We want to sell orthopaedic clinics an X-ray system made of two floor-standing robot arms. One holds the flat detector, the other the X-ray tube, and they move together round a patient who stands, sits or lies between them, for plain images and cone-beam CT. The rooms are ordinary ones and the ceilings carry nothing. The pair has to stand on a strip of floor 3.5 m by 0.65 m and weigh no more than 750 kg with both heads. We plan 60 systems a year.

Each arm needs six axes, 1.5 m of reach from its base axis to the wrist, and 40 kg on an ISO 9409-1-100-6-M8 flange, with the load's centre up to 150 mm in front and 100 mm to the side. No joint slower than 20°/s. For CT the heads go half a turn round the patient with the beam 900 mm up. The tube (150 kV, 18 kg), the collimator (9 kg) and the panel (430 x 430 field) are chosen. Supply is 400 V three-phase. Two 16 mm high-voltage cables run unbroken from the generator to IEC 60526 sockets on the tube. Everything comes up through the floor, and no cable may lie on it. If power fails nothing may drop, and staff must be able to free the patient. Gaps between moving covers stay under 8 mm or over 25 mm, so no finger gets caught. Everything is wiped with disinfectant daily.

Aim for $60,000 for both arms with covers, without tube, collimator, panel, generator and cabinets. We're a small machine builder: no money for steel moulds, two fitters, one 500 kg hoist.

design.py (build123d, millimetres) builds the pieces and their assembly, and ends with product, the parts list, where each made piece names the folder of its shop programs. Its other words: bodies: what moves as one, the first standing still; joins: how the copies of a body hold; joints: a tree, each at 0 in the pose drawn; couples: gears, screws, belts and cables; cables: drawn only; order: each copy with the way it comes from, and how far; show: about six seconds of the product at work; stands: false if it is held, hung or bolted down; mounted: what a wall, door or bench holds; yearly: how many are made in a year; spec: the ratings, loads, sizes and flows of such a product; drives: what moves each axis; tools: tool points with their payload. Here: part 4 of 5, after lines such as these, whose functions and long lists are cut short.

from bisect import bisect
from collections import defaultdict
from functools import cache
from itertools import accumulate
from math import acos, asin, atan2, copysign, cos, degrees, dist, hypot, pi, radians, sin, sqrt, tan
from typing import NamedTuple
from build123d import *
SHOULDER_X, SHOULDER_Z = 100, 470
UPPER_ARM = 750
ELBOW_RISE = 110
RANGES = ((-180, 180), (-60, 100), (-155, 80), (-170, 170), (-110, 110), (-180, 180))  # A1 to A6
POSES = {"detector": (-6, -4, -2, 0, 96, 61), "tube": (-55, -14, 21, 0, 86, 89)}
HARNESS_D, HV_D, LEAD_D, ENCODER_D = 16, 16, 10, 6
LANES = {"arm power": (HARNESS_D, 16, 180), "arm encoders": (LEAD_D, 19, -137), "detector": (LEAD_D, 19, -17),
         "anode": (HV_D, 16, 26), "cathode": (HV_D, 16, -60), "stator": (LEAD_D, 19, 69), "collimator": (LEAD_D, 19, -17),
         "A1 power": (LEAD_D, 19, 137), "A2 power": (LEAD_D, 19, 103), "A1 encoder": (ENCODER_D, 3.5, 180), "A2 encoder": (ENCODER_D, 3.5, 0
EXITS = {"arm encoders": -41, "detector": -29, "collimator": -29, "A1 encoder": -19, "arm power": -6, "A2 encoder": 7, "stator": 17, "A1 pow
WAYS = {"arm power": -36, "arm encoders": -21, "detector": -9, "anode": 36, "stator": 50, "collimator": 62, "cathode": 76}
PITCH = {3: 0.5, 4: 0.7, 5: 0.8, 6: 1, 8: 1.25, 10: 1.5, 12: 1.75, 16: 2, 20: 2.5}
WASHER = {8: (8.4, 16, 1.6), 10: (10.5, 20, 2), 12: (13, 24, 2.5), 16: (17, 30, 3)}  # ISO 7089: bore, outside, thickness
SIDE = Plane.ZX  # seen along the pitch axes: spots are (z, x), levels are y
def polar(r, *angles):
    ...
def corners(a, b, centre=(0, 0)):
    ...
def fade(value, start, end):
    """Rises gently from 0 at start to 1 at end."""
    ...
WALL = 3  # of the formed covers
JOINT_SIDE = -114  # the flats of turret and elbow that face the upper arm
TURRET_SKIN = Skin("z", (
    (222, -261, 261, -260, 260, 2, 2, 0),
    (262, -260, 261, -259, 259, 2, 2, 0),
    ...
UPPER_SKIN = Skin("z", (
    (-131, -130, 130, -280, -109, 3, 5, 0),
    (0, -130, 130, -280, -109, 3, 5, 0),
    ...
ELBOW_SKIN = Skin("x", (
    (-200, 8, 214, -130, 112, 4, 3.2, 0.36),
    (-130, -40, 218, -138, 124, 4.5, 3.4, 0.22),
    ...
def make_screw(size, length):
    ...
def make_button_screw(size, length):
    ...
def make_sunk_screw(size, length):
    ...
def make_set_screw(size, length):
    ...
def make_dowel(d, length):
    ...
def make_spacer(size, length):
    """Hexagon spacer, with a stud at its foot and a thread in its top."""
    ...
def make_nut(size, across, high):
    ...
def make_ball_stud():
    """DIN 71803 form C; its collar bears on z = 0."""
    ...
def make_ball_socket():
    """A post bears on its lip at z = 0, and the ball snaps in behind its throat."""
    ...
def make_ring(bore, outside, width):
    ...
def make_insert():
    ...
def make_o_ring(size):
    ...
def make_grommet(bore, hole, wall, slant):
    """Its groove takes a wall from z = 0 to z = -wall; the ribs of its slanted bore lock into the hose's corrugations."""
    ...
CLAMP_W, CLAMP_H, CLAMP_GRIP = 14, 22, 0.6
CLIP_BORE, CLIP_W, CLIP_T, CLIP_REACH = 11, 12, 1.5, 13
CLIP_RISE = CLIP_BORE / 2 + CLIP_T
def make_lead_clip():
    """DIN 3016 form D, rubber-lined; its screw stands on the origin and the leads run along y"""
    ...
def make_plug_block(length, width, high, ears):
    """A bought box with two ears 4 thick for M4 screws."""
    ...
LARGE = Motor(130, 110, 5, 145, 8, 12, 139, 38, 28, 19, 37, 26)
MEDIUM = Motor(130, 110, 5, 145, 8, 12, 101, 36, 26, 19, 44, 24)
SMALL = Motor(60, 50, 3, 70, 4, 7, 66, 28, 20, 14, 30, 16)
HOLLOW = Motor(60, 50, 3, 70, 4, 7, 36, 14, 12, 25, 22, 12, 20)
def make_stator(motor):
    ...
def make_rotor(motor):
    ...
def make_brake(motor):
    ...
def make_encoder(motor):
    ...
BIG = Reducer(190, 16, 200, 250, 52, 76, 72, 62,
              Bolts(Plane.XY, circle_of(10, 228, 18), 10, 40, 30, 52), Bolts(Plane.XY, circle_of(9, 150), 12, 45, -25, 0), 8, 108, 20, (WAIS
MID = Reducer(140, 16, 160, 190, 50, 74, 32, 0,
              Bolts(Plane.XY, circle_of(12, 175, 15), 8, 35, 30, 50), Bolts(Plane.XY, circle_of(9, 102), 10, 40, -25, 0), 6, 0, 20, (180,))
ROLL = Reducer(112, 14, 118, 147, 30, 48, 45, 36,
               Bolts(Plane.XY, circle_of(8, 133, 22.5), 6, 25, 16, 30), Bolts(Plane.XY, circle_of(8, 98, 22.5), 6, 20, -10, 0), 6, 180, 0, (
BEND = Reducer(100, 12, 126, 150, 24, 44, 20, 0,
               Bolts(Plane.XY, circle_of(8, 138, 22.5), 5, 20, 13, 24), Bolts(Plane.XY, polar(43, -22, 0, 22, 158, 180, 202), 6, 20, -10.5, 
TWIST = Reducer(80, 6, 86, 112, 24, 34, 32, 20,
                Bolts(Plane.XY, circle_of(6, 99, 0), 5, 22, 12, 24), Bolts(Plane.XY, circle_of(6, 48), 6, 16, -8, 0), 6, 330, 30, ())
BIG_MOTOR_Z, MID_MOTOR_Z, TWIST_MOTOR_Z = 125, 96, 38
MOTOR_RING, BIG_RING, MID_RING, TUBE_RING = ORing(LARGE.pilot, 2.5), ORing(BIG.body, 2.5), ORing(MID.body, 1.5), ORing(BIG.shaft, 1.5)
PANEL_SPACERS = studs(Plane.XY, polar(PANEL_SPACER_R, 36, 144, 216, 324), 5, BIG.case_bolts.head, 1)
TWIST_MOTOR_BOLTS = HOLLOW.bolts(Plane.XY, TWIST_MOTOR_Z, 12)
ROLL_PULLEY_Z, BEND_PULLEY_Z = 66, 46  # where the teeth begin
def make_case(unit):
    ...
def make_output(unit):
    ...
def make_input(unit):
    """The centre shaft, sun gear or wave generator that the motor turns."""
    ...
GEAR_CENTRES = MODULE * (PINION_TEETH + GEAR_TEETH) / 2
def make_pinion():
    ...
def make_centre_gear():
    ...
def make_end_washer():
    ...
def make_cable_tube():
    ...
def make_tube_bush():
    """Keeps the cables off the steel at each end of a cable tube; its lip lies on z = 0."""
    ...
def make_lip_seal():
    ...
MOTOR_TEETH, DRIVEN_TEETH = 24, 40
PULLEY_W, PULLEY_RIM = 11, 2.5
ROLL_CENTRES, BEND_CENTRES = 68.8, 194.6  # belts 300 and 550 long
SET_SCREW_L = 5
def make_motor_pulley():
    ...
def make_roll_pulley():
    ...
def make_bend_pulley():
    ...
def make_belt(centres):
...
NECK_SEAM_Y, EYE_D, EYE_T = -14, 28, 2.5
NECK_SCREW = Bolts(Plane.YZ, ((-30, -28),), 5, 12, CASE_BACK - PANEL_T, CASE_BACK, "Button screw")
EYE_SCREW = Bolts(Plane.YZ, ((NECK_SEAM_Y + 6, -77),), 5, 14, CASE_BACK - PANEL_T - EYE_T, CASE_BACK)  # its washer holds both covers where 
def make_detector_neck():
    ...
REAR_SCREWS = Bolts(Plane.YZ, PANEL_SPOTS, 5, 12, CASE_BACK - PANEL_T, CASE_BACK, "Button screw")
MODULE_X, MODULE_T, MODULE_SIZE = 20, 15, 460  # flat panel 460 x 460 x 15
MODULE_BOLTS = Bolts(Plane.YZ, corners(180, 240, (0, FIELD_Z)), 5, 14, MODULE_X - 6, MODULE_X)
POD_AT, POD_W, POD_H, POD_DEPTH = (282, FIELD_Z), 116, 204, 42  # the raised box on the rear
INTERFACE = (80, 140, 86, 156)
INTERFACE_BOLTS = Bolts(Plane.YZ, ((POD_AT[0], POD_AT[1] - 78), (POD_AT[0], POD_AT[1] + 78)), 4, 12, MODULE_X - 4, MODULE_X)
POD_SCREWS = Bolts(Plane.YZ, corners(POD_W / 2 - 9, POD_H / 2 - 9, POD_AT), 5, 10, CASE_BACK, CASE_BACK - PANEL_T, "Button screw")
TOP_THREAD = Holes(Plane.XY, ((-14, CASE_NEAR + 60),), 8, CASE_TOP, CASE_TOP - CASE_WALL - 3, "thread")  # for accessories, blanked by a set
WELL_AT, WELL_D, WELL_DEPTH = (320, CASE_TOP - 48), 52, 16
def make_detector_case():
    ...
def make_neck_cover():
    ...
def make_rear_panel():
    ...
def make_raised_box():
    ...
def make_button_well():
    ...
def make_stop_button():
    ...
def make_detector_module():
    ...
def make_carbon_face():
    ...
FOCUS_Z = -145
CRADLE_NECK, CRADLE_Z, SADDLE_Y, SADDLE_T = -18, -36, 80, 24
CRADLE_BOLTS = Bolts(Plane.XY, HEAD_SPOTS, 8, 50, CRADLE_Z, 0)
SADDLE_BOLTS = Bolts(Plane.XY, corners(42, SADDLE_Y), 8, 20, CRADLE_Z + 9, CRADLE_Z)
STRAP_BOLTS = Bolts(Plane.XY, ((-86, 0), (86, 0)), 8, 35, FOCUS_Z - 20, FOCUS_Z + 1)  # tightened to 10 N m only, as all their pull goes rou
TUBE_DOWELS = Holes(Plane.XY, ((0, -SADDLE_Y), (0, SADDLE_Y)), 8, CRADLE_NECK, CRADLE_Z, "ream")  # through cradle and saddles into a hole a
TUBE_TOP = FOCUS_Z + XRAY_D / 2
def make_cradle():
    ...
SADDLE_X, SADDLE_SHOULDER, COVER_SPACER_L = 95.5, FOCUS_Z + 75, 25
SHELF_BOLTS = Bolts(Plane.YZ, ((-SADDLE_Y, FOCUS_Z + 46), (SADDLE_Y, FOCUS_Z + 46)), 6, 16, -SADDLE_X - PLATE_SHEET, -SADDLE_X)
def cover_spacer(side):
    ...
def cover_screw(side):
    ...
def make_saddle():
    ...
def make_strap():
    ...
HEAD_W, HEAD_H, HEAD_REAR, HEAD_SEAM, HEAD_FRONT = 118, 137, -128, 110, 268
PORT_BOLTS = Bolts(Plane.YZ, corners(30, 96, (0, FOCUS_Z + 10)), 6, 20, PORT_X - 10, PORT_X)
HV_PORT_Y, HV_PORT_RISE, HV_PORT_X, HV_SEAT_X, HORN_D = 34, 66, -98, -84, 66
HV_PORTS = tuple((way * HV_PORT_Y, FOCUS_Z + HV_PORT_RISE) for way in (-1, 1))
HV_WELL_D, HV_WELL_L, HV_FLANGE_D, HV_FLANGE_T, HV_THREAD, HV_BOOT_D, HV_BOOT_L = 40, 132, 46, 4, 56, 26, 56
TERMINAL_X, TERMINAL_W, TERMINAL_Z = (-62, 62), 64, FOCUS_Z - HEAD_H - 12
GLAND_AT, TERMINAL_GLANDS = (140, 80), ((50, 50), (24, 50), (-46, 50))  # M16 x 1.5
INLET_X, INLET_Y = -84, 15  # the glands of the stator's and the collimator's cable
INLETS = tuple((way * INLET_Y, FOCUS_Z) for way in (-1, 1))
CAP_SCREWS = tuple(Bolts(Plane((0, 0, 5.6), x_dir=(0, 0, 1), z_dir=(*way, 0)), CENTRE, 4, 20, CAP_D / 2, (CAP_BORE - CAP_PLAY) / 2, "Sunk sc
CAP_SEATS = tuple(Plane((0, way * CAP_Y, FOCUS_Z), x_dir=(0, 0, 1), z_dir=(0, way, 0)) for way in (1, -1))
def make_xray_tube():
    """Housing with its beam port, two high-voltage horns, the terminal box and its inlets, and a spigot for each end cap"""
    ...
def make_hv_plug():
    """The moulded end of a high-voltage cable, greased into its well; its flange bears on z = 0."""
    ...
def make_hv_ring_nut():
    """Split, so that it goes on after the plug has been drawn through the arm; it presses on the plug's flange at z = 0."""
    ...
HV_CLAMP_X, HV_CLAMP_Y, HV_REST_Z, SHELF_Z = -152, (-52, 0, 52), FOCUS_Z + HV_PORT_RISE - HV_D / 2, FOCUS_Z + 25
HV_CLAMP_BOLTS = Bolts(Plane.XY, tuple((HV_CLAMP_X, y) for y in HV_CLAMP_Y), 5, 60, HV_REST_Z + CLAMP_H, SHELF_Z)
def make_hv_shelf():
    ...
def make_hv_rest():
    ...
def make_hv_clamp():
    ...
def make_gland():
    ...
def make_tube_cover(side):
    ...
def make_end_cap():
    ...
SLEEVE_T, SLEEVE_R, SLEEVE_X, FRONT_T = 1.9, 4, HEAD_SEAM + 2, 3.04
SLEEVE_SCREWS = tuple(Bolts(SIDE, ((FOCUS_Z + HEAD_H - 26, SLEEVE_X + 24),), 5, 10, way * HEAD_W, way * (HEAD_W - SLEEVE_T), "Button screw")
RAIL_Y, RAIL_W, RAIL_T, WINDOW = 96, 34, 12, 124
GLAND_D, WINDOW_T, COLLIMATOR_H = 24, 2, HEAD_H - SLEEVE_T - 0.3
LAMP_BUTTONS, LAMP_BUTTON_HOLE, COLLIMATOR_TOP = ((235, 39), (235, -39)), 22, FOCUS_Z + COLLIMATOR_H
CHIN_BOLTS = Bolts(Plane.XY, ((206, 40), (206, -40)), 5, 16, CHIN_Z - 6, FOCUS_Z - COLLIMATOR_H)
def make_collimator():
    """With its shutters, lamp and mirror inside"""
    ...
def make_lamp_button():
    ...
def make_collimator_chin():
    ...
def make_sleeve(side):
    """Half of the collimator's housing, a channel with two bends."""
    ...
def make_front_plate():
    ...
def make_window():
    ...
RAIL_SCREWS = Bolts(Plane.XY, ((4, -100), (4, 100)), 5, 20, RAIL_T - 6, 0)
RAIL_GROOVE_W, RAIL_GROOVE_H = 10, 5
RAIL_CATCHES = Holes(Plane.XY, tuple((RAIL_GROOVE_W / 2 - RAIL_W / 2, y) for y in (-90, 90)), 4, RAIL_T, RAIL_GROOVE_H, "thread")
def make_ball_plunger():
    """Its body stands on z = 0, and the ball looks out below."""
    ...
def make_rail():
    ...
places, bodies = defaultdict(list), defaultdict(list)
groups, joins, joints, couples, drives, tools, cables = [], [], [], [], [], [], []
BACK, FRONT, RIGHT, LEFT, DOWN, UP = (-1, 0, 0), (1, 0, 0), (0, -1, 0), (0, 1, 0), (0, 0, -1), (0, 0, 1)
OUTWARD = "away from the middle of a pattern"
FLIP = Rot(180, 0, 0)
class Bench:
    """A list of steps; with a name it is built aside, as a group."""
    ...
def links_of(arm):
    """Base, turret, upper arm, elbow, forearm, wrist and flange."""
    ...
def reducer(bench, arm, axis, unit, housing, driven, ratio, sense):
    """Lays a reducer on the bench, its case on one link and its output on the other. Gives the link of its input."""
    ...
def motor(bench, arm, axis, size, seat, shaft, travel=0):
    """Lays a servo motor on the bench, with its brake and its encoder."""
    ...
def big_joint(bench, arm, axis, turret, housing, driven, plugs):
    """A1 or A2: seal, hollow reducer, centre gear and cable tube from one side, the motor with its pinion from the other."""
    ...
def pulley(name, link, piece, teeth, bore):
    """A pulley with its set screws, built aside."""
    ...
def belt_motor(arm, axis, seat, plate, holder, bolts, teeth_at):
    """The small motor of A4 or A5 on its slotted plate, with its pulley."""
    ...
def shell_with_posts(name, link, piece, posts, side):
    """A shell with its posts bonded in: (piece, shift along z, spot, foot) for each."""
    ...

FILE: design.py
def build_base(line, arm, base, turret, upper):
    plate = line.put(base, "Floor plate", UP, 0 if arm == "detector" else 50)
    for piece, level in (("Anchor rod", 0), ("Washer M16", PLATE_T), ("Nut M16", PLATE_T + WASHER[16][2])):
        line.step([base.at(Pos(*spot, level)).holds(piece) for spot in ANCHORS.spots], base, UP, ANCHOR_TOP)
    line.dowel(base, Plane.XY, BASE_DOWELS.spots, PLATE_T - 18, "Dowel 12x36", plate, 25)
    waist = Bench(f"{arm} waist")
    casting = waist.put(turret, "Turret")
    big_joint(waist, arm, 0, casting, turret.at(WAIST), base.at(WAIST), -90)
    big_joint(waist, arm, 1, casting, turret.at(SHOULDER), upper.at(LOWER_HUB), 180)
    waist.put(turret.faces(SIDE, DRAIN_AT, DRAIN_Y, -1), "Grease plug", UP, 20)
    waist.put(turret.faces(SHOULDER, SHOULDER_DRAIN.spots[0], SHOULDER_DRAIN.start, 1), "Grease plug", UP, 45)
    waist.screw(turret, STAR_SPACERS, "Long spacer")
    star = waist.put(turret, "Cable star", LEFT, 30, UP)
    waist.screw(turret, STAR_BOLTS)
    joins.append([waist.put(turret.at(SIDE).at(Pos(SHOULDER_Z, SHOULDER_X, STAR_BOLTS.head + 0.5)), "Star band", UP, 20, FRONT), star, "clamp"])
    waist.put(base, "Base", DOWN, 60)
    waist.screw(base, BIG.output_bolts.on(WAIST))
    line.fit(waist, base, UP, 60)
    line.screw(base, BASE_BOLTS, singly=True, then=OUTWARD)
    panel = Bench(f"{arm} connectors")
    panel.put(base, "Connector bracket")
    panel.put(base, "Connector", BACK, 30)
    panel.screw(base, CONNECTOR_BOLTS)
    panel.put(base.at(Plane((BATTERY_BOLTS.face, 0, BATTERY_Z), x_dir=UP, z_dir=BACK)), "Encoder battery", UP, 20)
    panel.screw(base, BATTERY_BOLTS)
    panel.step([base.at(Pos(*spot, BRACKET_Z)).holds("Board spacer") for spot in BOARD_STUDS.spots], base, UP, 10)
    panel.put(base.at(Pos(*BOARD_AT, BOARD_SCREWS.face)), "Brake release board", UP, 150)
    panel.screw(base, BOARD_SCREWS)
    line.fit(panel, base, UP, 200)
    line.screw(base, BRACKET_BOLTS)
    line.put(base.at(Pos(*EARTH_BOLT.spots[0], BRACKET_Z)), "Earth lug", UP, 20)
    line.screw(base, EARTH_BOLT)
    for piece, level in (("Floor clamp", PLATE_T), ("Harness clamp", HARNESS_Z)):
        line.put(base.at(Pos(FLOOR_CLAMP_X, 0, level)), piece, UP, 200)
    line.screw(base, FLOOR_CLAMP_BOLTS)
    line.screw(base, SKIRT_SPACERS, "Skirt spacer", singly=True, then=OUTWARD)
    for name, way, turn in (("Skirt left", LEFT, 0), ("Skirt right", RIGHT, 180)):
        line.put(base, name, way, 300)
        line.step([base.at(Pos(0, 0, SKIRT_TOP) * Rot(0, 0, turn)).holds("Ring half")], base, way, 300)
    line.screw(base, RING_SCREWS, singly=True, then=OUTWARD, washers=True)
    line.put(base, "Side box", UP, 250)
    line.screw(base, BOX_SCREWS)
    dome, _ = shell_with_posts(f"{arm} dome", turret, "Dome", [(f"Dome post {n}", 0, spot, 0) for n, spot in zip(POST_NAMES, DOME_SPOTS)], 1)
    line.snap_on(dome, turret.faces(SIDE, DOME_SPOTS[1], 0, 1), 260)
    line.screw(turret, DOME_SCREWS)
    line.screw(turret, PANEL_SPACERS.on(SHOULDER), "Panel spacer")
    line.put(turret, "Shoulder panel front", RIGHT, 200)
    line.put(turret, "Shoulder panel rear", RIGHT, 200)
    line.screw(turret, PANEL_SCREWS)


POST_NAMES = ("front", "top", "rear")


def build_wrist(arm, forearm, wrist, flange):
    bench = Bench(f"{arm} wrist")
    fork = bench.put(forearm, "Wrist fork")
    seat, unit = forearm.at(BEND_PLANE), Bench(f"{arm} A5 reducer")
    shaft = reducer(unit, arm, 4, BEND, seat, wrist.at(BEND_PLANE), -120, 1)
    bench.fit(unit, seat, DOWN, 180)
    bench.screw(seat, BEND.case_bolts)
    bench.put(wrist, "Wrist body", RIGHT, 150)
    bench.screw(wrist, BEND.output_bolts.on(BEND_PLANE), singly=True)
    gearhead, head = wrist.at(TWIST_PLANE), Bench(f"{arm} A6 drive")
    rotor = reducer(head, arm, 5, TWIST, gearhead, flange.at(Pos(0, 0, FLANGE_T)), -160, 1)
    motor(head, arm, 5, HOLLOW, gearhead.at(Pos(0, 0, TWIST_MOTOR_Z)), rotor.at(Pos(0, 0, TWIST_MOTOR_Z)), 90)
    head.screw(gearhead, TWIST_MOTOR_BOLTS)
    bench.fit(head, wrist, DOWN, 170)
    bench.screw(gearhead, TWIST.case_bolts)
    plate = bench.put(flange, "Tool flange", DOWN, 20)
    bench.screw(flange.at(Pos(0, 0, FLANGE_T)), TWIST.output_bolts)
    bench.dowel(flange, Plane.XY, HEAD_PIN, -7, "Dowel 8x20", plate, -20)
    bench.screw(wrist, WRIST_CLIP_POST, "Long spacer")
    bench.clip(wrist, WRIST_CLIP, WRIST_CLIP_ANGLE)
    bench.put(wrist, "Wrist cowl", RIGHT, 140)
    bench.screw(wrist, COWL_SCREWS)
    bench.dowel(forearm, SIDE, SUPPORT_DOWELS.spots, SUPPORT_Y - 8, "Dowel 6x16", fork, -15)
    support = Bench(f"{arm} wrist support")
    support.inserts([forearm.faces(SIDE, spot, SUPPORT_Y, 1) for spot in GUARD_BOLTS.spots], support.put(forearm, "Wrist guard"))
    support.put(forearm, "Support arm", RIGHT, 20)
    support.screw(forearm, GUARD_BOLTS)
    pivot = support.put(forearm.at(SIDE), "Pivot", DOWN, 45)
    support.screw(forearm, PIVOT_BOLTS)
    joins.append([support.put(forearm.at(SIDE), "Pivot liner", DOWN, 45), pivot, "press"])
    rings = [link.at(SIDE).at(Pos(0, 0, BEARING_Y - BEARING_W)).holds(ring) for link, ring in ((forearm, "Bearing inner ring"), (wrist, "Bearing outer ring"))]
    joins.append([support.step(rings, forearm, LEFT, 10), pivot, "press"])
    bench.fit(support, forearm, RIGHT, 140)
    bench.screw(forearm, SUPPORT_BOLTS)
    bench.clip(forearm, SUPPORT_CLIP, 0)
    drive, rotor, small = belt_motor(arm, 4, forearm.at(BEND_MOTOR), "Motor plate", forearm.at(BEND_MOTOR), BEND_MOTOR_BOLTS, BEND_MOTOR_Y - BEND_PLANE.origin.Y - BEND_PULLEY_Z)
    bench.fit(drive, forearm, LEFT, 140)
    bench.screw(forearm, MOTOR_PLATE_BOLTS)
    belt = bench.put(seat.at(Pos(0, 0, BEND_PULLEY_Z)), "Bend belt", UP, 20)
    hub, large = pulley(f"{arm} A5 pulley", shaft.at(Pos(0, 0, BEND_PULLEY_Z + PULLEY_W) * FLIP), "Bend pulley", DRIVEN_TEETH, SMALL.shaft)
    bench.fit(hub, seat, UP, 20)
    couples.append({"follows": rotor.name, "drive": shaft.name, "between": [large, small], "belt": belt})
    bench.pin(forearm, FORK_PIN, fork)
    return bench


def forearm_shell(arm, forearm, side, piece):
    """With a pad bonded behind each screw hole; the left one carries both seam strips."""
    bench = Bench(f"{arm} {piece.lower()}")
    shell = bench.put(forearm, piece)
    bonded = [bench.put(forearm.faces(SIDE, spot, forearm_screws(side).face, side), "Screw pad", UP, 20) for spot in FOREARM_SPOTS]
    if side > 0:
        bonded += [bench.put(forearm.at(Rot(turn, 0, 0)), "Seam strip", DOWN, 20) for turn in (0, 180)]
    joins.extend([copy, shell, "glue"] for copy in bonded)
    return bench


def build_elbow(arm, upper, elbow, forearm, wrist, flange):
    bench = Bench(f"{arm} elbow")
    bench.put(elbow, "Elbow housing")
    seat, unit = elbow.at(ELBOW), Bench(f"{arm} A3 reducer")
    rotor = reducer(unit, arm, 2, MID, seat, upper.at(UPPER_HUB), -171, 1)
    bench.put(seat.at(Pos(0, 0, MID.seat + MID_RING.depth / 2)), "Elbow reducer O-ring", DOWN, 10)
    bench.fit(unit, seat, DOWN, 90)
    bench.screw(seat, MID.case_bolts)
    roll, unit = elbow.at(ROLL_PLANE), Bench(f"{arm} A4 reducer")
    shaft = reducer(unit, arm, 3, ROLL, roll, forearm.at(FOREARM_PLANE), 120, -1)
    hub, large = pulley(f"{arm} A4 pulley", shaft.at(Pos(0, 0, ROLL_PULLEY_Z)), "Roll pulley", DRIVEN_TEETH, ROLL.shaft)
    unit.fit(hub, roll, UP, 20)
    bench.fit(unit, roll, DOWN, 60)
    bench.screw(roll, ROLL.case_bolts)
    toward_motor = Rot(0, 0, degrees(atan2(-ROLL_MOTOR_Y, ELBOW_RISE - ROLL_MOTOR_Z)))
    belt = bench.step([roll.at(Pos(0, 0, ROLL_PULLEY_Z) * toward_motor).holds("Roll belt")], elbow, BACK, 16, LEFT)
    drive, pinion, small = belt_motor(arm, 3, elbow.at(ROLL_MOTOR), "Motor angle", elbow, ROLL_MOTOR_BOLTS, ROLL_MOTOR_X - ROLL_X + ROLL_PULLEY_Z + PULLEY_W)
    bench.fit(drive, elbow, BACK, 16, LEFT)
    bench.screw(elbow, ANGLE_BOLTS)
    couples.append({"follows": pinion.name, "drive": shaft.name, "between": [large, small], "belt": belt})
    bench.put(seat.at(Pos(0, 0, MID_MOTOR_Z - MOTOR_RING.depth / 2)), "Motor O-ring", UP, 10)
    motor(bench, arm, 2, MEDIUM, seat.at(Pos(0, 0, MID_MOTOR_Z)), rotor.at(Pos(0, 0, MID_MOTOR_Z)), 60)
    bench.screw(elbow, MID_MOTOR_BOLTS)
    bench.step([seat.at(Pos(*spot, MID_MOTOR_Z)).holds("Grease plug") for spot in ELBOW_PLUGS.spots], seat, UP, 20)
    bench.put(elbow, "Junction box", LEFT, 130)
    bench.screw(elbow, JUNCTION_BOLTS)
    tube = forearm.at(FOREARM_PLANE)
    bench.put(tube, "Roll sleeve", DOWN, 100)
    bench.pin(tube, ROLL_INDEX, bench.put(tube, "Forearm tube", DOWN, 20))
    bench.screw(tube, ROLL.output_bolts, singly=True)
    bench.fit(build_wrist(arm, forearm, wrist, flange), forearm, FRONT, 20)
    bench.screw(tube, FORK_BOLTS, singly=True)
    for side, name in ((1, "Forearm shell left"), (-1, "Forearm shell right")):
        bench.screw(forearm, forearm_spacers(side), "Forearm spacer")
        bench.fit(forearm_shell(arm, forearm, side, name), forearm, (0, side, 0), 130)
        bench.screw(forearm, forearm_screws(side))
    inner = bench.put(elbow, "Elbow inner shell", RIGHT, 140)
    joins.append([bench.put(elbow.faces(SIDE, HOSE_AT, JOINT_SIDE, 1), "Grommet", UP, 15), inner, "snap"])
    outer, _ = shell_with_posts(f"{arm} elbow shell", elbow, "Elbow outer shell", [(f"Elbow post {n}", 0, spot, ELBOW_POST_Y) for n, spot in zip(POST_NAMES[::-1], ELBOW_SCREWS.spots)], 1)
    bench.fit(outer, elbow, LEFT, 190)
    bench.screw(elbow, ELBOW_SCREWS)
    hatch = Bench(f"{arm} elbow hatch")
    lid, block = hatch.put(elbow, "Elbow hatch"), hatch.put(elbow, "Hatch block", DOWN, 40)
    joins.append([block, lid, "glue"])
    bench.fit(hatch, elbow, UP, 40)
    bench.screw(elbow, HATCH_SCREWS)
    return bench

def build_arm(line, arm, upper, elbow, *hand):
    bench = Bench(f"{arm} upper arm")
    bench.put(upper, "Upper arm")
    bench.step([upper.at(Plane((0, CLAMP_Y, z), x_dir=DOWN, z_dir=RIGHT)).holds("Cable clamp") for z in CLAMP_Z], upper, RIGHT, 50)
    bench.screw(upper, CLAMP_BOLTS)
    # This shell and the elbow's inner one are captive round the hubs; no service needs them off.
    inner = bench.put(upper, "Upper arm inner shell", LEFT, 90)
    for sill, brush in (("Hose gate", "Brush strip"), ("Tail gate", "Tail brush")):
        gate = bench.put(upper, sill, RIGHT, 90)
        joins.extend([[gate, inner, "glue"], [bench.put(upper, brush, RIGHT, 90), gate, "glue"]])
    line.fit(bench, upper, RIGHT, 150)
    line.screw(upper, BIG.output_bolts.on(LOWER_HUB), washers=True)
    line.fit(build_elbow(arm, upper, elbow, *hand), elbow, LEFT, 30)
    line.screw(upper, MID.output_bolts.on(UPPER_HUB), washers=True)
    line.put(upper.faces(UPPER_HUB, (0, 0), DRUM_SCREW.face, 1), "Coil drum", UP, 100)
    line.screw(upper, DRUM_SCREW, washers=True)
    middle = UPPER_SCREWS.spots[1][0]
    outer, shell = shell_with_posts(f"{arm} upper arm shell", upper, "Tube arm outer shell" if arm == "tube" else "Upper arm outer shell",
                                    [("Upper arm post", spot[0] - middle, spot, UPPER_POST_Y) for spot in UPPER_SCREWS.spots], -1)
    joins.extend([outer.put(upper, f"{name.capitalize()} slot insert", LEFT, 60), shell, "glue"] for name in SLOTS)
    if arm == "tube":
        joins.append([outer.put(upper, "Cable gate", LEFT, 70), shell, "glue"])
    line.fit(outer, upper, RIGHT, 100)
    line.screw(upper, UPPER_SCREWS)


def build_detector(line, flange):
    line.put(flange, "Detector neck", DOWN, 20)
    line.screw(flange, NECK_BOLTS)
    case = line.put(flange, "Detector case", DOWN, 10)
    line.screw(flange, CASE_BOLTS, then=BACK)
    line.put(flange.at(Pos(*TOP_THREAD.spots[0], CASE_TOP - 1)), "Set screw M8x8", UP, 15)
    joins.append([line.put(flange, "Carbon face", FRONT, 10), case, "glue"])
    line.put(flange, "Detector module", BACK, 70)
    line.screw(flange, MODULE_BOLTS)
    line.put(flange.faces(Plane.YZ, POD_AT, MODULE_X, 1), "Detector interface", UP, 70)
    line.screw(flange, INTERFACE_BOLTS)
    lid = Bench("detector lid")
    lid.inserts([flange.faces(Plane.YZ, spot, POD_SCREWS.face, -1) for spot in POD_SCREWS.spots], lid.put(flange, "Raised box"))
    panel = lid.put(flange, "Rear panel", FRONT, 10)
    lid.screw(flange, POD_SCREWS)
    well = flange.faces(Plane.YZ, WELL_AT, CASE_BACK - PANEL_T, 1)
    joins.append([lid.put(well, "Button well", UP, 25), panel, "glue"])
    lid.put(well.at(Pos(0, 0, -WELL_DEPTH)), "Stop button", UP, 45)
    lid.put(well.at(Pos(0, 0, -WELL_DEPTH - 4 - RING_NUT_T)), "Stop button nut", DOWN, 25)
    line.fit(lid, flange, BACK, 60)
    line.screw(flange, REAR_SCREWS)
    line.put(flange, "Neck cover", BACK, 10)
    line.screw(flange, NECK_SCREW)
    line.put(flange.faces(Plane.YZ, EYE_SCREW.spots[0], CASE_BACK - PANEL_T, 1), "Cover washer", UP, 10)
    line.screw(flange, EYE_SCREW)


GLANDS = ((GLAND_AT, FOCUS_Z - COLLIMATOR_H), *((spot, TERMINAL_Z) for spot in TERMINAL_GLANDS))


def build_tube_head(line, flange):
    cradle = Bench("cradle")
    plate = cradle.put(flange, "Cradle")
    sides = [flange.at(Pos(0, way * SADDLE_Y, 0)) for way in (1, -1)]
    cradle.step([side.holds("Saddle") for side in sides], flange, DOWN, 10)
    cradle.screw(flange, SADDLE_BOLTS)
    cradle.dowel(flange, Plane.XY, TUBE_DOWELS.spots, TUBE_TOP - 8, "Dowel 8x60", plate, 70)
    line.fit(cradle, flange, DOWN, 20)
    line.screw(flange, CRADLE_BOLTS)
    source = Bench("source")
    tube = source.put(flange, "X-ray tube")
    source.put(flange, "Collimator", FRONT, 10)
    source.screw(flange, PORT_BOLTS)
    source.put(flange.at(Plane.YZ).at(Pos(0, FOCUS_Z, HEAD_FRONT - FRONT_T - WINDOW_T)), "Window", UP, 10)
    source.put(flange, "Front plate", FRONT, 10)
    for name, way, screws in zip(("Collimator cover left", "Collimator cover right"), (LEFT, RIGHT), SLEEVE_SCREWS):
        source.put(flange, name, way, 130)
        source.screw(flange, screws)
    for turn in (0, 180):
        rail = flange.at(Plane.YZ).at(Pos(0, FOCUS_Z, HEAD_FRONT) * Rot(0, 0, turn) * Pos(RAIL_Y, 0, 0))
        source.put(rail, "Rail", UP, 10)
        source.screw(rail, RAIL_SCREWS)
        low, high = RAIL_CATCHES.spots[::-1 if turn else 1]
        source.put(rail.at(Pos(*low, RAIL_T - 1)), "Set screw M4x10", UP, 15)
        source.put(rail.at(Pos(*high, RAIL_GROOVE_H)), "Ball plunger", UP, 15)
    source.step([flange.at(Pos(*spot, COLLIMATOR_TOP)).holds("Lamp button") for spot in LAMP_BUTTONS], flange, UP, 15)
    source.put(flange, "Collimator chin", DOWN, 10)
    source.screw(flange, CHIN_BOLTS)
    source.step([flange.faces(Plane.XY, spot, level, 1).holds("Cable gland") for spot, level in GLANDS], flange, DOWN, 15)
    source.step([flange.faces(Plane.YZ, spot, INLET_X, 1).holds("Cable gland") for spot in INLETS], flange, BACK, 15)
    line.fit(source, flange, DOWN, 140)
    for side in sides:
        joins.append([line.put(side, "Strap", DOWN, 100), tube, "clamp"])
        line.screw(side, STRAP_BOLTS)
    for spot in HV_PORTS:
        line.put(flange.faces(Plane.YZ, spot, HV_SEAT_X, 1), "HV plug", UP, HV_WELL_L + 20)
        line.put(flange.faces(Plane.YZ, spot, HV_SEAT_X - HV_FLANGE_T, 1), "HV ring nut", UP, HV_BOOT_L)
    line.put(flange, "HV shelf", BACK, 80)
    line.screw(flange, SHELF_BOLTS)
    for piece, level in (("HV rest", SHELF_Z), ("HV clamp", HV_REST_Z)):
        line.put(flange.at(Pos(HV_CLAMP_X, 0, level)), piece, UP, 20, BACK)
    line.screw(flange, HV_CLAMP_BOLTS)
    for way, name, seat in zip((1, -1), ("Tube cover left", "Tube cover right"), CAP_SEATS):
        line.screw(flange, cover_spacer(way), "Cover spacer")
        line.put(flange, name, (0, way, 0), 230)
        line.screw(flange, cover_screw(way))
        line.put(flange.at(seat), "End cap", UP, 20)
        for screw in CAP_SCREWS:
            line.screw(flange.at(seat), screw)


# ---------------------------------------------------------------- cables
PALE, DARK, POWER, SIGNAL = "#e4e4e6 plastic", "dark grey rubber", "orange plastic", "green plastic"
BEND_RADII, HV_BEND_R, BUNDLE_BEND_R = 3.1, 64, 68  # the first is in diameters
ARCH_BEND_R = HV_BEND_R + LANES["anode"][1] + 2  # of the bundle's middle, because A1 turns each high-voltage cable to the inside of a bend
# The bundle stands in a free arch under the dome: 1050 from harness clamp to star take the half turn of A1, at 170 degrees a metre.
TURRET_LOOP = ((0, 0, 318), (17, 54, 413), (-118, -17, 578), (26, 159, 590), (SHOULDER_X, 145, SHOULDER_Z), (SHOULDER_X, 40, SHOULDER_Z))
# In the head of the upper arm the cables wind round a drum, 845 degrees at the forward end of A3 and 610 at the backward one.
# The thickest opens from a radius of 51 to 71; over its sheath that is 79, and casting and shell stand at 83 or more.
COIL_R, COIL_CLOSED_R, COIL_WRAP, COIL_Y = 56, 45, 810, (-229, -176)
HOSE_LANES = {"arm power": (5.5, 0), "arm encoders": (-6.5, -5.2), "detector": (-6.5, 5.2)}  # outward, and along y
HOSE_REACH, HOSE_TAIL = 65, 72  # either side of its bend
ROLL_LANES = {"detector": (0, 7), "A6 power": (-8.5, 0), "A6 encoder": (-3, -3.5), "A5 power": (8.5, 0), "A5 encoder": (2, -7.5)}  # y, z
PIVOT_LANES = {"detector": (3, 4.5, 16), "A6 power": (5, -5, -18.5), "A6 encoder": (-1.5, -6, -13)}  # x, z, and z along the support arm
# The A6 leads lie still in the pivot. Beyond it each winds in a flat spiral between bearing and motor, which takes A5 by bending:
# 845 degrees at one end of the range and 625 at the other, while its mean radius opens from 45 to 61; the wrist's floor stands at 66 and the cowl at 85.
SPIRAL_Y = {"A6 power": -34, "A6 encoder": -40.5}
SLEEVE_D, SLEEVE_FROM, SLEEVE_TO = 28, 142, HEAD_REAR - 110
HV_LOOP = (((470, -450, 710), (7, -7, -2)), ((590, -650, 410), (1, -3, -9)), ((710, -755, 100), (9, -2, -4)), ((840, -610, 150), (-1, 9, 4)))


def route(radius, *runs):
    """Stops through corners, (link, corner, corner, ...) for each link."""
    stops = [(link.name, link.point(*corner)) for link, *corners_ in runs for corner in corners_]
    ways = [(b - a).normalized() for (_, a), (_, b) in zip(stops, stops[1:])]
    through = [[*stops[0], ways[0]]]
    for (body, corner), before, after in zip(stops[1:], ways, ways[1:]):
        reach = radius * tan(radians(before.get_angle(after)) / 2)
        through += [[body, corner - before * reach, before], [body, corner + after * reach, after]] if reach > 1.5 else [[body, corner, after]]
    return through + [[*stops[-1], ways[-1]]]


def hang(link, *stops):
    """Stops of a free loop, (point, heading) for each."""
    return [[link.name, link.point(*point), link.way(heading).normalized()] for point, heading in stops]


def beside(stops, first, last=None):
    """Stops beside a bundle's centre line, from one offset to another; the twist between the two is shared out along it."""
    offsets, run = [first], [0]
    for (_, a, before), (_, b, after) in zip(stops, stops[1:]):
        offsets.append(offsets[-1] - (before + after) * (offsets[-1].dot(after) / (1 + before.dot(after))))
        run.append(run[-1] + (b - a).length)
    twist = offsets[-1].get_signed_angle(last, stops[-1][2]) if last else 0
    offsets = [off.rotate(Axis((0, 0, 0), way), twist * s / run[-1]) for (_, _, way), off, s in zip(stops, offsets, run)]
    return [[body, point + off, (way + way.cross(off) * radians(twist) / run[-1]).normalized()] for (body, point, way), off in zip(stops, offsets)]


def lay(d, finish, stops):
    cables.append({"d": d, "finish": finish, "through": stops})


def lead(d, finish, *runs):
    lay(d, finish, route(BEND_RADII * d, *runs))


def to_star(name, base, turret):
    """From the connector, or unbroken from the floor, through the base's tunnel, up the A1 tube and round the arch."""
    d, r, angle = LANES[name]
    (x, y), = polar(r, angle)
    if name in EXITS:
        way, z = EXITS[name], HARNESS_Z + d / 2
        start = route(BEND_RADII * d, (base, (BRACKET_X + 7, way, z), (FLOOR_CLAMP_X + CLAMP_W, way, z), (-255, way, z), (-130, 1.3 * y, 80 - x), (x, y, 80 - x), (x, y, WAIST_Z)))
    else:
        way, z = HV_WAYS[y < 0], PLATE_T + d / 2
        start = route(HV_BEND_R, (base, (-352, way, 0), (-333, way, z), (FLOOR_CLAMP_X + CLAMP_W, way, z), (x, y, z), (x, y, WAIST_Z)))
    arch = beside(route(ARCH_BEND_R, (base, (0, 0, WAIST_Z + 20)), (turret, *TURRET_LOOP)), base.way((x, y, 0)), turret.way((x, 0, y)))
    return start + arch[:-2] + hang(turret, (in_star(name, STAR_BOLTS.face + STAR_T), RIGHT))


def in_star(name, y):
    x, z = star_way(name)
    return SHOULDER_X + x, y, SHOULDER_Z + z


def to_clamps(name, base, turret, upper):
    """On through the A2 tube and up the upper arm; 560 from star to clamp take the twist of A2, at 145 degrees a metre."""
    d, r, angle = LANES[name]
    (x, z), = polar(r, angle)
    y = CLAMP_Y - d / 2
    gather = route(BEND_RADII * d if name in EXITS else HV_BEND_R,
                   (turret, in_star(name, STAR_BOLTS.face), in_star(name, STAR_BOLTS.face - 15), *((SHOULDER_X + x, level, SHOULDER_Z + z) for level in (8, -12))))
    return to_star(name, base, turret) + gather + route(
        HV_BEND_R if d == HV_D else BUNDLE_BEND_R - r, (upper, (x, -130, z), (x, min(y, y + z), z), (WAYS[name], y, 200), (WAYS[name], y, CLAMP_Z[1] + 20)))


def to_wrist(name, elbow, forearm):
    """Through the sleeve in the A4 reducer."""
    y, z = ROLL_LANES[name]
    return (elbow, (180, y, ELBOW_RISE + z), (250, y, ELBOW_RISE + z)), (forearm, (-480, y, z), (-380, y, z))


def through_pivot(name, elbow, forearm):
    """On past the A5 motor, along the support arm and into the hollow pivot."""
    x, z, high = PIVOT_LANES[name]
    clip_x, clip_y = SUPPORT_CLIP.spots[0][1], SUPPORT_CLIP.face - CLIP_RISE
    along = (((-105, -96, high), (clip_x - CLIP_W, clip_y, high), (clip_x + CLIP_W, clip_y, high), (x, -100 - x, z)) if name in SPIRAL_Y
             else ((-70, -101, high), (x, -101.8, z)))
    return *to_wrist(name, elbow, forearm), (forearm, (-280, -16, 0.7 * high), (-245, -53, high), (-195, -53, high), (-150, -96, high), *along, (x, -64, z))


def wrist_spiral(name, d, bend, forearm, wrist, mouth):
    """Out of the pivot, round the spiral to the clip on the wrist, and down to a socket of the A6 motor."""
    (x, z, high), y, r = PIVOT_LANES[name], SPIRAL_Y[name], BEND_RADII * d
    first, inner = degrees(atan2(x - r, z + r)), hypot(x - r, z + r) + r
    wrap, steps = 630 + bend - 90 - first, 11
    turns = [((out * aside, y, out * up), (up, 0, -aside))
             for k in range(steps + 1) for up, aside in polar(1, first + wrap * k / steps) for out in [inner + (d + 0.8) * wrap * k / steps / 360]]
    (up, aside), = polar(1, WRIST_CLIP_ANGLE)
    out = WRIST_CLIP_R + 2 * CLIP_REACH + SUPPORT_CLIP.spots[0][0] - high
    clip, onward = Vector(out * aside, WRIST_CLIP.face - CLIP_RISE, out * up), Vector(up, 0, -aside)
    turn = clip + onward * 6 * d
    return (route(r, (forearm, (x, y - r - 1, z), (x, y, z), (x - 2 * r, y, z)))[1:-1] + hang(forearm, *turns)
            + route(r, (wrist, clip - onward * CLIP_W / 2, turn, (turn.X, *mouth[1:]), mouth)))


def wire_turret(base, turret):
    """The leads of A1 and A2 go round the arch with the bundle, are gripped in the star, and turn back behind it to their plugs."""
    power, signal = (z for _, _, z in LARGE.plugs)
    top, side, high = WAIST_Z + BIG_MOTOR_Z, LARGE.plug / 2, SHOULDER_Z - GEAR_CENTRES + 73
    for name, finish, back, points in (("A1 power", POWER, (20, 518), ((20, 110, 518), (-40, 146, top + power), (-40, 73, top + power), (side - GEAR_CENTRES, 73, top + power))),
                                       ("A1 encoder", SIGNAL, (32, 490), ((32, 80, 490), (-60, 73, top + signal), (side - GEAR_CENTRES, 73, top + signal))),
                                       ("A2 power", POWER, (170, 512), ((170, power, 512), (170, power, high), (SHOULDER_X + side, power, high))),
                                       ("A2 encoder", SIGNAL, (150, 512), ((150, 130, 512), (145, signal, 480), (145, signal, high), (SHOULDER_X + side, signal, high)))):
        d = LANES[name][0]
        y = STAR_BOLTS.face - BEND_RADII * d - 1
        lay(d, finish, to_star(name, base, turret) + route(BEND_RADII * d, (turret, in_star(name, STAR_BOLTS.face), in_star(name, y), (back[0], y, back[1]), *points))[1:])


def wire_elbow(arm, base, turret, upper, elbow, forearm, wrist, flange):
    """The hose is held by its grommet and swings with the elbow; the cables in it end at the junction box, but for the detector's."""
    mouth = Vector(HOSE_AT[1], JOINT_SIDE, HOSE_AT[0])
    knee = mouth - HOSE_SLANT * HOSE_REACH
    leave = degrees(atan2(knee.X, knee.Z) - acos(COIL_R / hypot(knee.X, knee.Z)))
    (up, out), = polar(1, leave)
    hose = route(BEND_RADII * HOSE_D, (elbow, knee - Vector(up, 0, -out) * HOSE_TAIL, knee, mouth + HOSE_SLANT * 18))
    lay(HOSE_D, PALE, hose)
    sockets = {name: (JUNCTION_X[1] + COLLAR, y, z) for name, (y, z, _) in JUNCTION_SOCKETS.items()}

    def trunk(name, finish, beyond, *runs):
        (d, *_), (radial, aside) = LANES[name], HOSE_LANES[name]
        wrap, climb, steps = COIL_WRAP + leave + POSES[arm][2], COIL_Y[1] - COIL_Y[0], 12
        wound = (COIL_CLOSED_R + radial) * (COIL_WRAP + leave + RANGES[2][1]) / wrap
        coil = [((r * x, COIL_Y[0] + aside + climb * k / steps, UPPER_ARM + r * z), (z, climb / (r * radians(wrap)), -x))
                for k in range(steps + 1) for r in [wound + (COIL_R + radial - wound) * fade(k, steps - 3, steps)] for z, x in polar(1, wrap * k / steps - 90)]
        *inside, (_, last, _) = beside(hose, elbow.way((radial * out, aside, radial * up)))
        start = (elbow.frame.inverse() * Pos(last)).position
        lay(d, finish, to_clamps(name, base, turret, upper) + hang(upper, ((WAYS[name], CLAMP_Y - d / 2, BEAM_Z[1] - 25), UP), *coil) + inside
            + route(BEND_RADII * d, (elbow, start, start + HOSE_SLANT * beyond), *runs))
        return start + HOSE_SLANT * beyond

    # a moulded boot parts the power cable into one tail and plug for each motor
    boot = Plane(trunk("arm power", POWER, 30), x_dir=HOSE_SLANT.cross(Vector(UP)), z_dir=HOSE_SLANT)
    for name, spot, beyond in zip(("A3 feed", "A5 feed", "A4 feed", "A6 feed"), corners(3.2, 3.2), (40, 46, 56, 66)):
        start, bend = (boot.from_local_coords((*spot, level)) for level in (0, beyond))
        lead(6, POWER, (elbow, start, bend, (55, *sockets[name][1:]), sockets[name]))
    trunk("arm encoders", SIGNAL, 135, (elbow, (55, *sockets["arm encoders"][1:]), sockets["arm encoders"]))
    if arm == "detector":
        # it passes the hollow A6, and is free to twist from the forearm to the interface
        y, top = POD_AT[0], POD_AT[1] + INTERFACE[1] / 2
        trunk("detector", DARK, 84, *through_pivot("detector", elbow, forearm), (wrist, (3, -14, 4.5), (-67, -14, -2), (-66, -7, 64), (0, 0, 64), (0, 0, -20)),
              (flange, (0, 0, -118), (-20, 90, -190), (-12, y - 20, -190), (-12, y - 20, top)))
        lead(6, DARK, (flange, (12, y - INTERFACE[0] / 2, FIELD_Z), (12, MODULE_SIZE / 2, FIELD_Z)))
        lead(4, DARK, (flange, (8, *WELL_AT), (22, *WELL_AT), (22, WELL_AT[0], -200), (0, y + 20, -220), (0, y + 20, top)))

    def branch(name, d, out_to, *runs, end=()):
        lay(d, POWER if "power" in name else SIGNAL, [*route(BEND_RADII * d, (elbow, sockets[name], (out_to, *sockets[name][1:])), *runs), *end])

    for name, d, x, (reach, _, z) in (("A3 power", 8, 80, MEDIUM.plugs[0]), ("A3 encoder", 6, 56, MEDIUM.plugs[1])):
        y = z + HUB_Y + MID_MOTOR_Z
        branch(name, d, x, (elbow, (x, y, reach - 8), (MEDIUM.plug / 2, y, reach - 8)))
    for kind, d, (reach, _, z), plug in zip(("power", "encoder"), (6, 5), SMALL.plugs, HOLLOW.plugs):
        x, y = ROLL_MOTOR_X - z, ROLL_MOTOR_Y + reach - 5
        branch(f"A4 {kind}", d, x / 2, (elbow, (x - 36, y - 20, 82), (x, y, 78), (x, y, ROLL_MOTOR_Z + SMALL.plug / 2)))
        y = BEND_MOTOR_Y - z
        branch(f"A5 {kind}", d, 110, *to_wrist(f"A5 {kind}", elbow, forearm), (forearm, (-300, y / 3, 0), (-258, y, 0), (-BEND_CENTRES - reach, y, 0)))
        spiral = wrist_spiral(f"A6 {kind}", d, POSES[arm][4], forearm, wrist, (*plug[:2], plug[2] + TWIST_PLANE.origin.Z + TWIST_MOTOR_Z))
        branch(f"A6 {kind}", d, 110, *through_pivot(f"A6 {kind}", elbow, forearm), end=spiral)


def wire_tube(base, turret, upper, flange):
    """Each high-voltage cable shares a zipped sleeve with a thinner one, in a free loop 1850 long between the gate and the clamp on the head.

    With both ends bent at their least radius the farthest pose takes 1675; the rest is for the way round the arm
    """
    gate_z = lambda name: CABLE_GATE_Z[1] + 18 - WAYS[name]
    for k, (thick, thin) in enumerate((("anode", "stator"), ("cathode", "collimator"))):
        port, inlet, y = HV_PORTS[k], INLETS[k], CLAMP_Y - HV_D / 2
        z = (HV_D * gate_z(thick) + LEAD_D * gate_z(thin)) / (HV_D + LEAD_D)
        sleeve = (hang(upper, ((SLEEVE_FROM, y, z), FRONT), *((Vector(point) + Vector(-40, -20, 15) * k, heading) for point, heading in HV_LOOP))
                  + hang(flange, ((SLEEVE_TO, port[0], port[1] - 14), (5, 0, 1))))
        lay(SLEEVE_D, PALE, sleeve)
        for name, above, ends in ((thick, 1, [(HV_CLAMP_X - CLAMP_W / 2, *port), (HV_SEAT_X - HV_BOOT_L, *port)]), (thin, -1, [(HEAD_REAR - 10, *inlet), (INLET_X + 10, *inlet)])):
            x, off = WAYS[name], gate_z(name) - z
            turn_out = route(HV_BEND_R, (upper, (x, y, gate_z(name) - HV_BEND_R - 2), (x, y, gate_z(name)), (SLEEVE_FROM, y, gate_z(name))))[1:-1]
            lay(LANES[name][0], PALE, to_clamps(name, base, turret, upper) + turn_out + beside(sleeve, upper.way((0, 0, off)), flange.way((-above, 0, 5 * above)))
                + hang(flange, *((end, FRONT) for end in ends)))
    for (start, high), (end, _) in zip(GLANDS[::2], GLANDS[1::2]):
        lead(LEAD_D, DARK, (flange, (*start, high), (*start, TERMINAL_Z - 58), (*end, TERMINAL_Z - 58), (*end, TERMINAL_Z)))


def wire_base(base):
    board = (BOARD_AT[0] + BOARD_PLUG[0], BOARD_AT[1] + BOARD_PLUG[1], BOARD_SCREWS.head + 9)
    lead(6, DARK, (base, board, (*board[:2], CONNECTOR_Z), (-325, 76, CONNECTOR_Z), (-325, CONNECTOR_W, CONNECTOR_Z)))
    for y, finish in ((6, "red plastic"), (-6, "black plastic")):
        lead(2, finish, (base, (-322, y, BATTERY_Z - BATTERY[0] / 2), (-322, y, CONNECTOR_Z + 18)))
    (x, y), z = EARTH_BOLT.spots[0], BRACKET_Z + 3
    lead(4, "#9bbf2e plastic", (base, (x, y - LUG_L, z), (x, y - LUG_L - 14, z), (x, y - LUG_L - 14, CONNECTOR_Z), (x, -CONNECTOR_W, CONNECTOR_Z)))


line = Bench()
for arm_name in POSES:
    chain = links_of(arm_name)
    build_base(line, arm_name, *chain[:3])
    build_arm(line, arm_name, *chain[2:])
    (build_detector if arm_name == "detector" else build_tube_head)(line, chain[6])
    wire_base(chain[0])
    wire_turret(*chain[:2])
    wire_elbow(arm_name, *chain)
    if arm_name == "tube":
        wire_tube(*chain[:3], chain[6])
    tools.append({"on": f"Tool flange-{len(tools) + 1}", "at": chain[6].point(0, 0, 0), "payload_kg": 40})


def laid(name, piece):
    return [place * piece for place in places[name]]


if __name__ == "__main__":
    assembly = Compound(children=[
        *laid("Floor plate", make_floor_plate()),  # Floor plate
        *laid("Anchor rod", make_anchor_rod()),  # Anchor rod
        *laid("Washer M16", make_ring(*WASHER[16])),  # Washer M16
        *laid("Nut M16", make_nut(*ANCHOR_NUT)),  # Nut M16
        *laid("Turret", make_turret()),  # Turret
        *laid("Lip seal", make_lip_seal()),  # Lip seal
        *laid("Big reducer O-ring", make_o_ring(BIG_RING)),  # Big reducer O-ring
        *laid("Big reducer case", make_case(BIG)),  # Big reducer case
        *laid("Big reducer output", make_output(BIG)),  # Big reducer output
        *laid("Big reducer input", make_input(BIG)),  # Big reducer input
        *laid("Centre gear", make_centre_gear()),  # Centre gear
        *laid("Cable tube O-ring", make_o_ring(TUBE_RING)),  # Cable tube O-ring
        *laid("Cable tube", make_cable_tube()),  # Cable tube
        *laid("Tube bush", make_tube_bush()),  # Tube bush
        *laid("Large motor stator", make_stator(LARGE)),  # Large motor stator
        *laid("Large motor rotor", make_rotor(LARGE)),  # Large motor rotor
        *laid("Large motor brake", make_brake(LARGE)),  # Large motor brake
        *laid("Large motor encoder", make_encoder(LARGE)),  # Large motor encoder
        *laid("Waist motor stator", make_stator(LARGE)),  # Waist motor stator
        *laid("Waist motor rotor", make_rotor(LARGE)),  # Waist motor rotor
        *laid("Waist motor brake", make_brake(LARGE)),  # Waist motor brake
        *laid("Waist motor encoder", make_encoder(LARGE)),  # Waist motor encoder
        *laid("Motor O-ring", make_o_ring(MOTOR_RING)),  # Motor O-ring
        *laid("Pinion", make_pinion()),  # Pinion
        *laid("End washer", make_end_washer()),  # End washer
        *laid("Grease plug", make_set_screw(10, 10)),  # Grease plug
        *laid("Cable star", make_cable_star()),  # Cable star
        *laid("Star band", make_star_band()),  # Star band
        *laid("Long spacer", make_spacer(5, LONG_SPACER_L)),  # Long spacer
        *laid("Base", make_base()),  # Base
        *laid("Connector bracket", make_connector_bracket()),  # Connector bracket
        *laid("Connector", make_connector()),  # Connector
        *laid("Encoder battery", make_plug_block(*BATTERY)),  # Encoder battery
        *laid("Board spacer", make_spacer(3, BOARD_LIFT)),  # Board spacer
        *laid("Brake release board", make_brake_board()),  # Brake release board
        *laid("Earth lug", make_earth_lug()),  # Earth lug
        *laid("Floor clamp", make_floor_clamp()),  # Floor clamp
        *laid("Harness clamp", make_harness_clamp()),  # Harness clamp
        *laid("Skirt spacer", make_spacer(8, SKIRT_SPACER_L)),  # Skirt spacer
        *laid("Skirt left", make_skirt(1)),  # Skirt left
        *laid("Ring half", make_ring_half()),  # Ring half
        *laid("Skirt right", make_skirt(-1)),  # Skirt right
        *laid("Washer M8", make_ring(*WASHER[8])),  # Washer M8
        *laid("Side box", make_side_box()),  # Side box
        *laid("Dome", make_dome()),  # Dome

        *laid("Dome post front", make_post(TURRET_SKIN, 1, DOME_SPOTS[0], 0, DOME_POST_D, blunt=10)),  # Dome post front
        *laid("Insert M5", make_insert()),  # Insert M5
        *laid("Ball stud", make_ball_stud()),  # Ball stud
        *laid("Ball socket", make_ball_socket()),  # Ball socket
        *laid("Dome post top", make_post(TURRET_SKIN, 1, DOME_SPOTS[1], 0, DOME_POST_D)),  # Dome post top
        *laid("Dome post rear", make_post(TURRET_SKIN, 1, DOME_SPOTS[2], 0, DOME_POST_D, blunt=10)),  # Dome post rear
        *laid("Panel spacer", make_spacer(5, PANEL_SPACER_L)),  # Panel spacer
        *laid("Shoulder panel front", make_panel(1)),  # Shoulder panel front
        *laid("Shoulder panel rear", make_panel(-1)),  # Shoulder panel rear
        *laid("Upper arm", make_upper_arm()),  # Upper arm
        *laid("Cable clamp", make_cable_clamp()),  # Cable clamp
        *laid("Upper arm inner shell", make_upper_inner_shell()),  # Upper arm inner shell
        *laid("Hose gate", make_hose_gate()),  # Hose gate
        *laid("Brush strip", make_brush_strip()),  # Brush strip
        *laid("Tail gate", make_tail_gate()),  # Tail gate
        *laid("Tail brush", make_tail_brush()),  # Tail brush
        *laid("Coil drum", make_coil_drum()),  # Coil drum
        *laid("Cable gate", make_cable_gate()),  # Cable gate
        *laid("Washer M12", make_ring(*WASHER[12])),  # Washer M12
        *laid("Elbow housing", make_elbow_housing()),  # Elbow housing
        *laid("Elbow reducer case", make_case(MID)),  # Elbow reducer case
        *laid("Elbow reducer output", make_output(MID)),  # Elbow reducer output
        *laid("Elbow reducer input", make_input(MID)),  # Elbow reducer input
        *laid("Elbow reducer O-ring", make_o_ring(MID_RING)),  # Elbow reducer O-ring
        *laid("Roll reducer case", make_case(ROLL)),  # Roll reducer case
        *laid("Roll reducer output", make_output(ROLL)),  # Roll reducer output
        *laid("Roll reducer input", make_input(ROLL)),  # Roll reducer input
        *laid("Roll pulley", make_roll_pulley()),  # Roll pulley
        *laid("Roll belt", make_belt(ROLL_CENTRES)),  # Roll belt
        *laid("Small motor stator", make_stator(SMALL)),  # Small motor stator
        *laid("Small motor rotor", make_rotor(SMALL)),  # Small motor rotor
        *laid("Small motor brake", make_brake(SMALL)),  # Small motor brake
        *laid("Small motor encoder", make_encoder(SMALL)),  # Small motor encoder
        *laid("Motor angle", make_motor_angle()),  # Motor angle
        *laid("Motor pulley", make_motor_pulley()),  # Motor pulley
        *laid("Medium motor stator", make_stator(MEDIUM)),  # Medium motor stator
        *laid("Medium motor rotor", make_rotor(MEDIUM)),  # Medium motor rotor
        *laid("Medium motor brake", make_brake(MEDIUM)),  # Medium motor brake
        *laid("Medium motor encoder", make_encoder(MEDIUM)),  # Medium motor encoder
        *laid("Junction box", make_junction_box()),  # Junction box
        *laid("Roll sleeve", make_roll_sleeve()),  # Roll sleeve
        *laid("Forearm tube", make_forearm_tube()),  # Forearm tube
        *laid("Wrist fork", make_wrist_fork()),  # Wrist fork
        *laid("Bend reducer case", make_case(BEND)),  # Bend reducer case
        *laid("Bend reducer output", make_output(BEND)),  # Bend reducer output
        *laid("Bend reducer input", make_input(BEND)),  # Bend reducer input
        *laid("Wrist body", make_wrist_body()),  # Wrist body
        *laid("Flange reducer case", make_case(TWIST)),  # Flange reducer case
        *laid("Flange reducer output", make_output(TWIST)),  # Flange reducer output
        *laid("Flange reducer input", make_input(TWIST)),  # Flange reducer input
        *laid("Hollow motor stator", make_stator(HOLLOW)),  # Hollow motor stator
        *laid("Hollow motor rotor", make_rotor(HOLLOW)),  # Hollow motor rotor
        *laid("Hollow motor brake", make_brake(HOLLOW)),  # Hollow motor brake
        *laid("Hollow motor encoder", make_encoder(HOLLOW)),  # Hollow motor encoder
        *laid("Tool flange", make_tool_flange()),  # Tool flange
        *laid("Wrist cowl", make_wrist_cowl()),  # Wrist cowl
        *laid("Wrist guard", make_wrist_guard()),  # Wrist guard
        *laid("Support arm", make_support_arm()),  # Support arm
        *laid("Pivot", make_pivot()),  # Pivot
        *laid("Pivot liner", make_pivot_liner()),  # Pivot liner
        *laid("Lead clip", make_lead_clip()),  # Lead clip
        *laid("Bearing inner ring", make_ring(PIVOT_D, BEARING_SPLIT, BEARING_W)),  # Bearing inner ring
        *laid("Bearing outer ring", make_ring(BEARING_SPLIT + 0.1, BEARING_D, BEARING_W)),  # Bearing outer ring
        *laid("Motor plate", make_motor_plate()),  # Motor plate
        *laid("Bend belt", make_belt(BEND_CENTRES)),  # Bend belt
        *laid("Bend pulley", make_bend_pulley()),  # Bend pulley
        *laid("Forearm spacer", make_spacer(4, FOREARM_SPACER_L)),  # Forearm spacer
        *laid("Forearm shell left", make_forearm_shell(1)),  # Forearm shell left
        *laid("Forearm shell right", make_forearm_shell(-1)),  # Forearm shell right
        *laid("Screw pad", make_screw_pad()),  # Screw pad
        *laid("Seam strip", make_seam_strip()),  # Seam strip
        *laid("Elbow inner shell", make_elbow_inner_shell()),  # Elbow inner shell
        *laid("Grommet", make_grommet(HOSE_D, HOSE_HOLE, WALL, (HOSE_SLANT.Z, -HOSE_SLANT.X, -HOSE_SLANT.Y))),  # Grommet
        *laid("Elbow outer shell", make_elbow_outer_shell()),  # Elbow outer shell
        *laid("Elbow post rear", make_post(ELBOW_SKIN, 1, ELBOW_SCREWS.spots[0], ELBOW_POST_Y)),  # Elbow post rear
        *laid("Elbow post top", make_post(ELBOW_SKIN, 1, ELBOW_SCREWS.spots[1], ELBOW_POST_Y)),  # Elbow post top
        *laid("Elbow post front", make_post(ELBOW_SKIN, 1, ELBOW_SCREWS.spots[2], ELBOW_POST_Y)),  # Elbow post front
        *laid("Elbow hatch", make_elbow_hatch()),  # Elbow hatch
        *laid("Hatch block", make_hatch_block()),  # Hatch block
        *laid("Washer M10", make_ring(*WASHER[10])),  # Washer M10
        *laid("Upper arm outer shell", make_upper_outer_shell()),  # Upper arm outer shell
        *laid("Tube arm outer shell", make_upper_outer_shell(CABLE_NOTCH)),  # Tube arm outer shell
        *laid("Upper arm post", make_post(UPPER_SKIN, -1, UPPER_SCREWS.spots[1], UPPER_POST_Y)),  # Upper arm post
        *laid("Shoulder slot insert", make_slot_insert("shoulder")),  # Shoulder slot insert
        *laid("Elbow slot insert", make_slot_insert("elbow")),  # Elbow slot insert
        *laid("Detector neck", make_detector_neck()),  # Detector neck
        *laid("Detector case", make_detector_case()),  # Detector case
        *laid("Carbon face", make_carbon_face()),  # Carbon face
        *laid("Detector module", make_detector_module()),  # Detector module
        *laid("Detector interface", make_plug_block(*INTERFACE)),  # Detector interface
        *laid("Raised box", make_raised_box()),  # Raised box
        *laid("Rear panel", make_rear_panel()),  # Rear panel
        *laid("Neck cover", make_neck_cover()),  # Neck cover
        *laid("Cover washer", make_ring(5.3, EYE_D, EYE_T)),  # Cover washer
        *laid("Button well", make_button_well()),  # Button well
        *laid("Stop button", make_stop_button()),  # Stop button
        *laid("Stop button nut", make_ring_nut(16, 20)),  # Stop button nut
        *laid("Cradle", make_cradle()),  # Cradle
        *laid("Saddle", make_saddle()),  # Saddle
        *laid("X-ray tube", make_xray_tube()),  # X-ray tube
        *laid("Collimator", make_collimator()),  # Collimator
        *laid("Window", make_window()),  # Window
        *laid("Front plate", make_front_plate()),  # Front plate
        *laid("Collimator cover left", make_sleeve(1)),  # Collimator cover left
        *laid("Collimator cover right", make_sleeve(-1)),  # Collimator cover right
        *laid("Rail", make_rail()),  # Rail
        *laid("Ball plunger", make_ball_plunger()),  # Ball plunger
        *laid("Lamp button", make_lamp_button()),  # Lamp button
        *laid("Collimator chin", make_collimator_chin()),  # Collimator chin
        *laid("Cable gland", make_gland()),  # Cable gland
        *laid("Strap", make_strap()),  # Strap
        *laid("HV plug", make_hv_plug()),  # HV plug
        *laid("HV ring nut", make_hv_ring_nut()),  # HV ring nut
        *laid("HV shelf", make_hv_shelf()),  # HV shelf
        *laid("HV rest", make_hv_rest()),  # HV rest
        *laid("HV clamp", make_hv_clamp()),  # HV clamp
        *laid("Cover spacer", make_spacer(4, COVER_SPACER_L)),  # Cover spacer
        *laid("Tube cover left", make_tube_cover(1)),  # Tube cover left
        *laid("End cap", make_end_cap()),  # End cap
        *laid("Tube cover right", make_tube_cover(-1)),  # Tube cover right
        *laid("Button screw M4x8", make_button_screw(4, 8)),  # Button screw M4x8
        *laid("Button screw M4x12", make_button_screw(4, 12)),  # Button screw M4x12
        *laid("Button screw M5x10", make_button_screw(5, 10)),  # Button screw M5x10
        *laid("Button screw M5x12", make_button_screw(5, 12)),  # Button screw M5x12
        *laid("Button screw M5x40", make_button_screw(5, 40)),  # Button screw M5x40
        *laid("Button screw M5x50", make_button_screw(5, 50)),  # Button screw M5x50
        *laid("Button screw M8x20", make_button_screw(8, 20)),  # Button screw M8x20
        *laid("Dowel 6x16", make_dowel(6, 16)),  # Dowel 6x16
        *laid("Dowel 8x20", make_dowel(8, 20)),  # Dowel 8x20
        *laid("Dowel 8x60", make_dowel(8, 60)),  # Dowel 8x60
        *laid("Dowel 12x36", make_dowel(12, 36)),  # Dowel 12x36
        *laid("Screw M3x6", make_screw(3, 6)),  # Screw M3x6
        *laid("Screw M4x8", make_screw(4, 8)),  # Screw M4x8
        *laid("Screw M4x12", make_screw(4, 12)),  # Screw M4x12
        *laid("Screw M5x12", make_screw(5, 12)),  # Screw M5x12
        *laid("Screw M5x14", make_screw(5, 14)),  # Screw M5x14
        *laid("Screw M5x16", make_screw(5, 16)),  # Screw M5x16
        *laid("Screw M5x20", make_screw(5, 20)),  # Screw M5x20
        *laid("Screw M5x22", make_screw(5, 22)),  # Screw M5x22
        *laid("Screw M5x25", make_screw(5, 25)),  # Screw M5x25
        *laid("Screw M5x30", make_screw(5, 30)),  # Screw M5x30
        *laid("Screw M5x60", make_screw(5, 60)),  # Screw M5x60
        *laid("Screw M5x100", make_screw(5, 100)),  # Screw M5x100
        *laid("Screw M6x12", make_screw(6, 12)),  # Screw M6x12
        *laid("Screw M6x16", make_screw(6, 16)),  # Screw M6x16
        *laid("Screw M6x20", make_screw(6, 20)),  # Screw M6x20
        *laid("Screw M6x25", make_screw(6, 25)),  # Screw M6x25
        *laid("Screw M8x20", make_screw(8, 20)),  # Screw M8x20
        *laid("Screw M8x25", make_screw(8, 25)),  # Screw M8x25
        *laid("Screw M8x35", make_screw(8, 35)),  # Screw M8x35
        *laid("Screw M8x50", make_screw(8, 50)),  # Screw M8x50
        *laid("Screw M10x40", make_screw(10, 40)),  # Screw M10x40
        *laid("Screw M12x45", make_screw(12, 45)),  # Screw M12x45
        *laid("Screw M20x50", make_screw(20, 50)),  # Screw M20x50
        *laid("Set screw M3x5", make_set_screw(3, SET_SCREW_L)),  # Set screw M3x5
        *laid("Set screw M4x10", make_set_screw(4, 10)),  # Set screw M4x10
        *laid("Set screw M8x8", make_set_screw(8, 8)),  # Set screw M8x8
        *laid("Sunk screw M4x16", make_sunk_screw(4, 16)),  # Sunk screw M4x16
        *laid("Sunk screw M4x20", make_sunk_screw(4, 20)),  # Sunk screw M4x20
    ])


# ---------------------------------------------------------------- the product
WHITE, BLACK, CAST_GREY = "#eceef1 paint", "#1b1c1e plastic", "#6b6f75 paint"


def made(name, material, finish):
    return {name: {"folder": name.lower().replace(" ", "_"), "material": material, "finish": finish}}


def bought(name, what, finish, grams=None, material="steel", threads=()):
    return {name: {"bought": what, "finish": finish, "material": material, **({"grams": grams} if grams else {}), **({"threads": list(threads)} if threads else {})}}


def thread(d, start, end, male=False, pitch=None):
    return {"male": male, "d": d, "pitch": pitch or PITCH[d], "from": start, "to": end}


def threads_of(*patterns):
    return [thread(h.d, h.plane.from_local_coords((*spot, h.start)), h.plane.from_local_coords((*spot, h.end))) for h in patterns for spot in h.spots]


pieces = {}
